Subject: 2 mL vial for autosamplers

Hello,

We supply chromatography laboratories and need a 2 mL autosampler vial with a 9 mm screw neck. An analyst writes on it, fills it, caps it and puts it in a tray, where a needle draws the sample. It is used once. We expect to sell about 20 million a year.

It must work with what our customers own. Tray holes are 12.0 to 12.5 mm across and 20 mm deep, and samplers are set for a height of 32 mm, within 0.3 mm. The needle tip stops 2 mm above the tray floor. Caps follow 9-425: a right-hand round thread, 9.2 mm across, 1.5 mm pitch and 0.5 mm deep, with at least 6 mm from rim to shoulder. The cap's thread is 0.4 mm larger and its septum is 1 mm thick. Small samples go in a 5.7 mm insert, which may arrive 0.5 mm off centre.

The working fill is 1.5 mL, with at least 0.2 mL of air below the neck, because some samples are frozen. The analyst must see the liquid and judge 0.5, 1.0 and 1.5 mL within 10%. Empty, the vial should weigh no more than 2.5 g and stand on a surface sloping 10 degrees.

Samples are in water, methanol, ethanol or acetonitrile, and must pick up nothing from the vial. Open vials go into freezers at -30 °C and autoclaves at 121 °C. Capped ones sit in trays heated to 50 °C and must stay sealed. Capping tools can reach 500 N mm, and people press on the cap with a thumb, up to 80 N.

The maker is a glassworks for small laboratory ware. It can't grind or polish after forming, and has one printing pass for each piece.

Regards,
Purchasing, laboratory consumables

The designer's answer:

**What the tray and the cap leave open**

The height, the thread and the smallest bore come from other people's ware. I can choose the body diameter, the wall, the shape between body and neck, the mouth, the base and the glass.

The loads are small but glass is brittle, so I look for tension. The cases are 500 N mm of cap torque through the neck, a thumb on the cap, and the temperature change out of the autoclave. For the thumb I take 100 N, above the 80 N asked. For tension that lasts I allow 7 MPa, a usual figure for borosilicate.

The glass comes first. Soda-lime is easy to work, but it gives up alkali to water samples and expands about 9 millionths per kelvin. A sudden 100 K change at a fully restrained surface gives 70,000 × 9e-6 × 100 / 0.78 = 81 MPa. Borosilicate 3.3 gives 64,000 × 3.3e-6 × 100 / 0.8 = 26 MPa, and it is far more inert. I take borosilicate 3.3, left clear so that the liquid shows.

**Tube or mould**

A vial could be blown in a split mould. The mould's seam would then run over the thread and the sealing rim, and this maker can't grind it away. Drawn tube has no seam and an even wall. At 20 million a year it also suits a rotary glass lathe, where each piece spins past burners and rollers. The body is therefore the tube as bought, and everything else has to be formed about its axis.

I set the tube at 11.6 mm outside. If it is drawn 0.2 mm large it still enters a 12.0 mm hole. Going down to 11.0 mm would take about 0.2 mL from the room inside and leave too little air over the fill.

The wall and floor are 0.8 mm. Below the straight bore the vial then holds about 1.82 mL, so a 1.5 mL fill leaves 0.3 mL of air. With 1.0 mm of wall and floor only about 0.15 mL would be left, and the mass would rise by nearly 0.4 g to about 2.4 g.

The tube wall also suits the neck. The tube has π(5.8² − 5.0²) = 27.1 mm² of glass in section. The neck, with its thread averaged over its length, needs about 27.4 mm². The lathe can roll the hot end down almost without gathering extra glass. A 0.6 mm wall has only 20.7 mm² and would have to be pushed up on itself.

The shoulder slopes at 45 degrees. Its outside corners are rounded at 2.8 and 1.8 mm, the inside ones at 2.0 and 2.6 mm. The wall stays 0.8 mm on the slope and grows smoothly to 1.1 mm in the neck, with no notch inside. The straight neck is 6.85 mm long up to the rim, so the cap's skirt stays clear of the shoulder.

**The neck between thread and insert**

The thread is 9.2 mm across and 0.5 mm deep, which makes the neck 8.2 mm. The insert is 5.7 mm. I make the bore 6.0 mm, so the insert still passes if the bore comes out 0.2 mm small. A 6.6 mm bore would be easier to fill through, but it leaves a neck wall of 0.8 mm. Torsion then reaches 8.0 MPa at 500 N mm, and almost no flat is left on the rim. With the 6.0 mm bore the stress is 500 × 4.1 / 317 = 6.5 MPa, where 317 mm⁴ is the polar second moment of the neck.

A grooved roller forms the thread while a plunger holds the bore. The roller wants a round section, so the bead has a 0.35 mm crest radius and flanks 60 degrees apart. The bead is about 1 mm wide at the neck, which leaves 0.5 mm between turns. It makes two full turns, and both ends curl into the neck over roughly a tenth of a turn. Its top edge stays 1.8 mm below the rim, so rolling it doesn't disturb the sealing face.

The thread climbs at atan(1.5 / (π × 8.7)) = 3.1 degrees. Plastic on glass holds up to about 14 degrees, so the cap won't unwind by itself.

**A rim that guides and seals**

The rim has two jobs that compete for 1.1 mm of wall. With a square inner edge, the insert would catch if it arrived more than 0.15 mm off centre. A 0.5 mm radius opens the mouth to 7.0 mm and accepts 0.65 mm. The outer edge gets a 0.2 mm fire-polished radius. That leaves a flat land only 0.4 mm wide.

The land is narrow, but the septum is soft. The last 60 degrees of cap travel squeeze it by 1.5 × 60/360 = 0.25 mm. At that depth it also beds onto both rounded edges, and the sealing band is 0.43 + 0.4 + 0.2 = 1.0 mm wide. I estimate 50 N on the septum at about 90 N mm of hand torque, still to be tested. Over 23 mm² that is about 2 MPa.

**A base closed in the flame**

The tube is parted in the flame, and the end is closed and flattened. A floor meant to be flat can come out bulged, and the vial would rock. I make it hollow by 0.2 mm over a 10 mm circle, so the vial stands on a ring reaching out to 10.6 mm diameter. The floor's top rises with it to 1.0 mm at the centre, which leaves 1.0 mm under the needle. The top starts to rise further in, at an 8 mm circle, and there the floor thins to 0.73 mm.

The heel has a 0.5 mm radius outside and 0.8 mm inside. A 1.4 mm outside radius would keep the corner at 0.88 mm, close to the wall, and it would cool evenly. But the wall would then stand about 1.0 mm outside the ring, and a thumb's push would bend the edge of the floor. If the floor took all of that bending at 100 N, the 3.6 N per mm round the ring's edge would give 6 × 3.6 × 1.0 / 0.8² = 34 MPa. Glass that cracks under a thumb can cut it.

With the 0.5 mm radius the ring's edge lies only 0.1 mm inside the middle of the wall. The same sum, taken at the thinnest floor, gives 6 × 3.0 × 0.1 / 0.73² = 3.4 MPa. An uneven ring could stand on its inner edge instead, 0.4 mm inside, and that gives 6 × 3.2 × 0.4 / 0.73² = 14 MPa. That is twice what I allow for lasting tension. The wall shares it and the push is short, but the wall's share has to be worked out, and it needs a press test. If the floor keeps too much, the hollow must reach further out, to bring the ring's inner edge nearer the wall. The sharper heel has a price: the corner is about 1.25 mm thick, and its cooling has to be tested too.

**Marks on a thin wall**

Cut lines would score a 0.8 mm wall, and a paper label can lift in solvent. I print white enamel about 0.02 mm thick and fire it on. One screen carries a writing patch, 135 degrees wide, and three fill lines running out from each of its edges, so one printing pass does it all. The model has the lines, but leaves the patch to the print. The print stays on the straight wall, and the rest of the circumference is clear for reading the level.

The lines sit 7.1, 13.4 and 19.7 mm above the base. The room inside is 10 mm across, so each 6.3 mm step is 0.495 mL. The vial holds 0.49, 0.98 and 1.48 mL at the lines.

**Order of work**

Nothing is bought except the tube and the enamel, and nothing is assembled. The lathe forms the mouth, then the base. The vial is annealed, printed and fired. Annealing before printing means a second pass through the oven, which I accept. The user adds insert, sample and cap, in that order.

**Check against the brief**

- Height 32 mm, within 0.3 mm: met at the drawn 32.0 mm; the spread from forming is to be tested.
- Tray hole 12.0 mm: met; 11.84 mm at most, with a large tube and its print.
- Needle 2 mm above the tray floor: met without an insert, 1.0 mm clear. An insert's own floor takes up some of that, so this is to be tested.
- 9-425 neck: met on sizes, with 6.85 mm from rim to shoulder. Fit with bought caps is to be tested.
- Insert 0.5 mm off centre: met at 0.65 mm, and at 0.55 mm with the smallest bore.
- 0.2 mL of air over 1.5 mL: met at 0.3 mL, about 0.24 mL with a tube 0.2 mm small.
- Fill marks within 10%: met at the drawn sizes, where the vial holds up to 3% less than marked, or 7% less with a tube 0.2 mm small. Each 0.1 mm of extra floor takes another 1.6% at the lowest line, so the spread of the flame-closed floor is to be tested.
- Mass 2.5 g: met; 0.93 cm³ × 2.23 = 2.1 g.
- Standing on 10 degrees: met. The centre of gravity is below mid-height, so it tips beyond atan(5.3/16) = 18 degrees.
- Solvents: the glass resists all four, but that samples pick up nothing isn't shown; traces in the sample are to be tested.
- -30 °C and 121 °C, open: met by the choice of glass if the change is gradual. A sudden change of 100 K can reach 26 MPa, so I must ask the buyer how fast the vials are cooled; that and a frozen fill are to be tested.
- Sealed at 50 °C: to be tested. The septum and plastic cap set this limit, and the narrow land is my weak spot here.
- 500 N mm on the neck: not shown yet. Plain torsion gives 6.5 MPa, and 6.9 MPa with the largest bore, against 7 MPa, but the foot of the thread bead is a notch with no radius in the model. The peak there has to be worked out, and a radius added if it is too high. The squeeze that this torque puts on the thread bead and rim is to be tested.
- 80 N thumb push: to be tested at 100 N on a hard flat surface, because of the heel. The floor's edge sees 3.4 MPa on an even ring, but up to 14 MPa on an uneven one, which stays open until the wall's share is known. How far the push bends the shoulder must be worked out too.
- Room to write: met, with a patch about 13 mm high and 13.7 mm round the wall.
- No grinding, one printing pass: met.

design.py (build123d, millimetres) builds the pieces and their assembly, and ends with product, the parts list, where each made piece names the folder of its shop programs. Its other words: bodies: what moves as one, the first standing still; order: each copy with the way it comes from, and how far; yearly: how many are made in a year; spec: the ratings, loads, sizes and flows of such a product.

FILE: design.py
import math

from build123d import *


# Body: vial 12x32, for tray holes of 12.0 to 12.5
HEIGHT, BODY_D = 32, 11.6
WALL = 0.8  # tube and floor
HEEL_R = 0.5  # small, so that the ring stands almost under the wall
PUNT_D, PUNT = 10, 0.2  # hollow inside the ring that the vial stands on
FLOOR_D = 8  # the floor's top rises inside this circle, clear of the inner corner's radius
SHOULDER_Z, SHOULDER_ANGLE = 22.7, 45
SHOULDER_R, THROAT_R = 2.8, 1.8

# Neck: 9-425 (ND9) short screw thread, round and right-handed, for a cap 0.4 larger
THREAD_D, PITCH, THREAD_DEPTH = 9.2, 1.5, 0.5
THREAD_Z, TURNS = 26.7, 2  # the bead starts on +x at this height
BEAD_W, FLANK_ANGLE, CREST_R = 1.3, 60, 0.35  # section of the bead, its foot sunk in the neck
RUN_OUT_R, RUN_OUT_ANGLE = 3, 70  # both ends of the bead curl into the neck
BORE_D = 6  # takes a 5.7 insert
MOUTH_R, LIP_R = 0.5, 0.2  # lead-in and fire-polished lip; the septum seals on the flat land and beds over both

# Write-on patch and fill lines for 0.5, 1.0 and 1.5 mL: white enamel, fired onto the unbroken wall
ENAMEL = 0.02  # thickness
PATCH_START, PATCH_ARC = 107, 135  # degrees from the bead's start; the patch reaches from the lowest line to the highest
LINE_Z, LINE_STEP, LINE_COUNT = 7.1, 6.3, 3
LINE_W, LINE_ARC = 0.5, 20  # the lines run out from both edges of the patch

STANCE = 25

# In use: the cap runs free, then squeezes its 1 mm septum by a quarter on the land, with about 50 N
CAP_FREE, CAP_SEATED, CAP_TORQUE = 480, 540, 90  # degrees, degrees, N mm; the drag before the seat is guessed
PRESS_LOAD = 100  # N, a thumb's full force down on the cap
EMPTY_WEIGHT, FULL_WEIGHT, INSERT_WEIGHT, PEN_DRAG = 0.02, 0.04, 0.005, 0.3  # N
INSERT_LENGTH, TIP_REACH, POCKET_DEPTH, PEN_STROKE = 29, 10, 20, 10

BODY_R, MAJOR_R, BORE_R = BODY_D / 2, THREAD_D / 2, BORE_D / 2
NECK_R, ROOM_R = MAJOR_R - THREAD_DEPTH, BODY_R - WALL
LAND_R = (BORE_R + MOUTH_R + NECK_R - LIP_R) / 2
APEX_R = MAJOR_R - CREST_R + CREST_R / math.cos(math.radians(FLANK_ANGLE))
THREAD_RISE = TURNS * PITCH
SLOPE = math.tan(math.radians(SHOULDER_ANGLE))
ROOM_Z = SHOULDER_Z - WALL * math.tan(math.radians(90 - SHOULDER_ANGLE) / 2)
LINE_HEIGHTS = [LINE_Z + i * LINE_STEP for i in range(LINE_COUNT)]
LINE_STARTS = (PATCH_START - LINE_ARC, PATCH_START + PATCH_ARC)

# Corners of the half section, from the floor up: (r, z, radius)
OUTSIDE = [
    (BODY_R, 0, HEEL_R),
    (BODY_R, SHOULDER_Z, SHOULDER_R),
    (NECK_R, SHOULDER_Z + (BODY_R - NECK_R) * SLOPE, THROAT_R),
    (NECK_R, HEIGHT, LIP_R),
]
INSIDE = [
    (ROOM_R, WALL, WALL),
    (ROOM_R, ROOM_Z, SHOULDER_R - WALL),
    (BORE_R, ROOM_Z + (ROOM_R - BORE_R) * SLOPE, THROAT_R + WALL),
    (BORE_R, HEIGHT, MOUTH_R),
]


def make_vial():
    with BuildPart() as vial:
        # Floor, wall, shoulder and neck
        with BuildSketch(Plane.XZ) as section:
            with BuildLine():
                under = TangentArc((0, PUNT), (PUNT_D / 2, 0), tangent=(1, 0))
                floor = TangentArc((0, WALL + PUNT), (FLOOR_D / 2, WALL), tangent=(1, 0))
                Polyline(under @ 1, *[(r, z) for r, z, _ in OUTSIDE + INSIDE[::-1]], floor @ 1)
                Line(under @ 0, floor @ 0)
            make_face()
            for r, z, radius in OUTSIDE + INSIDE:
                fillet(section.vertices().sort_by_distance((r, z, 0))[0], radius)
        revolve()

        # Thread bead and its run-outs
        with BuildSketch(Plane.XZ) as bead:
            with Locations((APEX_R, THREAD_Z)):
                Triangle(a=BEAD_W, B=FLANK_ANGLE, C=FLANK_ANGLE, align=(Align.CENTER, Align.MAX), rotation=-90)
            fillet(bead.vertices().sort_by(Axis.X)[-1], CREST_R)
        with BuildLine():
            Helix(PITCH, THREAD_RISE, NECK_R, center=(0, 0, THREAD_Z))
        sweep(is_frenet=True)
        for rise, way in ((0, -1), (THREAD_RISE, 1)):
            revolve(Pos(Z=rise) * bead.sketch.face(), Axis((MAJOR_R - RUN_OUT_R, 0, 0), (0, 0, way)), RUN_OUT_ANGLE)

        # Fill lines, proud of the wall by the enamel's thickness
        for angle in LINE_STARTS:
            with BuildSketch(Plane.XZ.rotated((0, 0, angle))):
                with Locations([(BODY_R, z) for z in LINE_HEIGHTS]):
                    Rectangle(2 * ENAMEL, LINE_W)
            revolve(revolution_arc=LINE_ARC)
    return vial.part


if __name__ == "__main__":
    assembly = Compound(children=[
        Location((0, 0, 0), (0, 0, STANCE)) * make_vial(),  # Vial-1
    ])

THREAD = {"male": True, "d": THREAD_D, "pitch": PITCH, "from": [0, 0, THREAD_Z - CREST_R / 2], "to": [0, 0, THREAD_Z + THREAD_RISE + CREST_R / 2]}
WALL_GRIP, NECK_GRIP, MOUTH = [0, -BODY_R, HEIGHT / 2], [0, -NECK_R, THREAD_Z - 1], [0, 0, HEIGHT]
CAP_DRAG = ["thread friction", "septum squeezed on the land"]

product = {
    "name": "2 mL autosampler vial, 9 mm screw neck",
    "yearly": 20_000_000,
    # Clear all over: the enamel's white and its patch are left to the print
    "pieces": {"Vial": {"folder": "vial", "material": "borosilicate glass 3.3", "finish": "clear", "threads": [THREAD]}},
    "bodies": {"vial": ["Vial-1"]},
    "order": [{"put": ["Vial-1"]}],
    "spec": {
        "size": [BODY_D, BODY_D, HEIGHT],
        "grams": 2.1,
        "mates": [["Vial-1", "vial 12x32"], ["Vial-1", "9-425 neck"]],
        "wetted": ["Vial-1"],
        "meets": ["water", "ethanol", "methanol", "acetonitrile", "autoclave"],
        "range_c": [-40, 121],  # the open glass; a capped vial's seal at 50 is still to be tested
        "loads": [{"on": "Vial-1", "newtons": PRESS_LOAD, "way": [0, 0, -1], "at": [LAND_R, 0, HEIGHT]}],
        "acts": [
            {"act": "lift", "mate": "vial box", "from": 0, "to": HEIGHT, "grip": "Vial-1", "at": WALL_GRIP, "by": ["weight"],
             "curve": [[0, EMPTY_WEIGHT], [HEIGHT, EMPTY_WEIGHT]], "source": "worked"},
            {"act": "write on the patch", "mate": "pen", "from": 0, "to": PEN_STROKE, "hold": "Vial-1", "at": [-BODY_R, 0, LINE_HEIGHTS[1]],
             "by": ["pen on enamel"], "curve": [[0, PEN_DRAG], [PEN_STROKE, PEN_DRAG]], "source": "worked"},
            {"act": "drop insert in", "mate": "5.7 mm insert", "from": 0, "to": INSERT_LENGTH, "hold": "Vial-1", "at": MOUTH,
             "by": ["weight"], "curve": [[0, -INSERT_WEIGHT], [INSERT_LENGTH, -INSERT_WEIGHT]], "source": "worked"},
            {"act": "fill through the mouth", "mate": "tip 1000", "from": 0, "to": TIP_REACH, "hold": "Vial-1", "at": MOUTH,
             "by": [], "curve": [[0, 0], [TIP_REACH, 0]], "source": "worked"},
            {"act": "screw cap close", "mate": "9-425 cap", "from": 0, "to": CAP_SEATED, "hold": "Vial-1", "at": MOUTH,
             "by": CAP_DRAG, "curve": [[0, 2], [CAP_FREE, 5], [CAP_SEATED, CAP_TORQUE]], "source": "worked"},
            {"act": "load into tray", "mate": "vial 12x32 hole", "from": POCKET_DEPTH, "to": 0, "grip": "Vial-1", "at": NECK_GRIP,
             "by": ["weight"], "curve": [[POCKET_DEPTH, -FULL_WEIGHT], [0, -FULL_WEIGHT]], "source": "worked"},
            {"act": "tube from hole", "mate": "vial 12x32 hole", "from": 0, "to": POCKET_DEPTH, "grip": "Vial-1", "at": NECK_GRIP,
             "by": ["weight"], "curve": [[0, FULL_WEIGHT], [POCKET_DEPTH, FULL_WEIGHT]], "source": "worked"},
            {"act": "screw cap open", "mate": "9-425 cap", "from": CAP_SEATED, "to": 0, "hold": "Vial-1", "at": MOUTH,
             "by": CAP_DRAG, "curve": [[CAP_SEATED, CAP_TORQUE / 2], [CAP_FREE, 5], [0, 2]], "source": "worked"},
        ],
    },
}
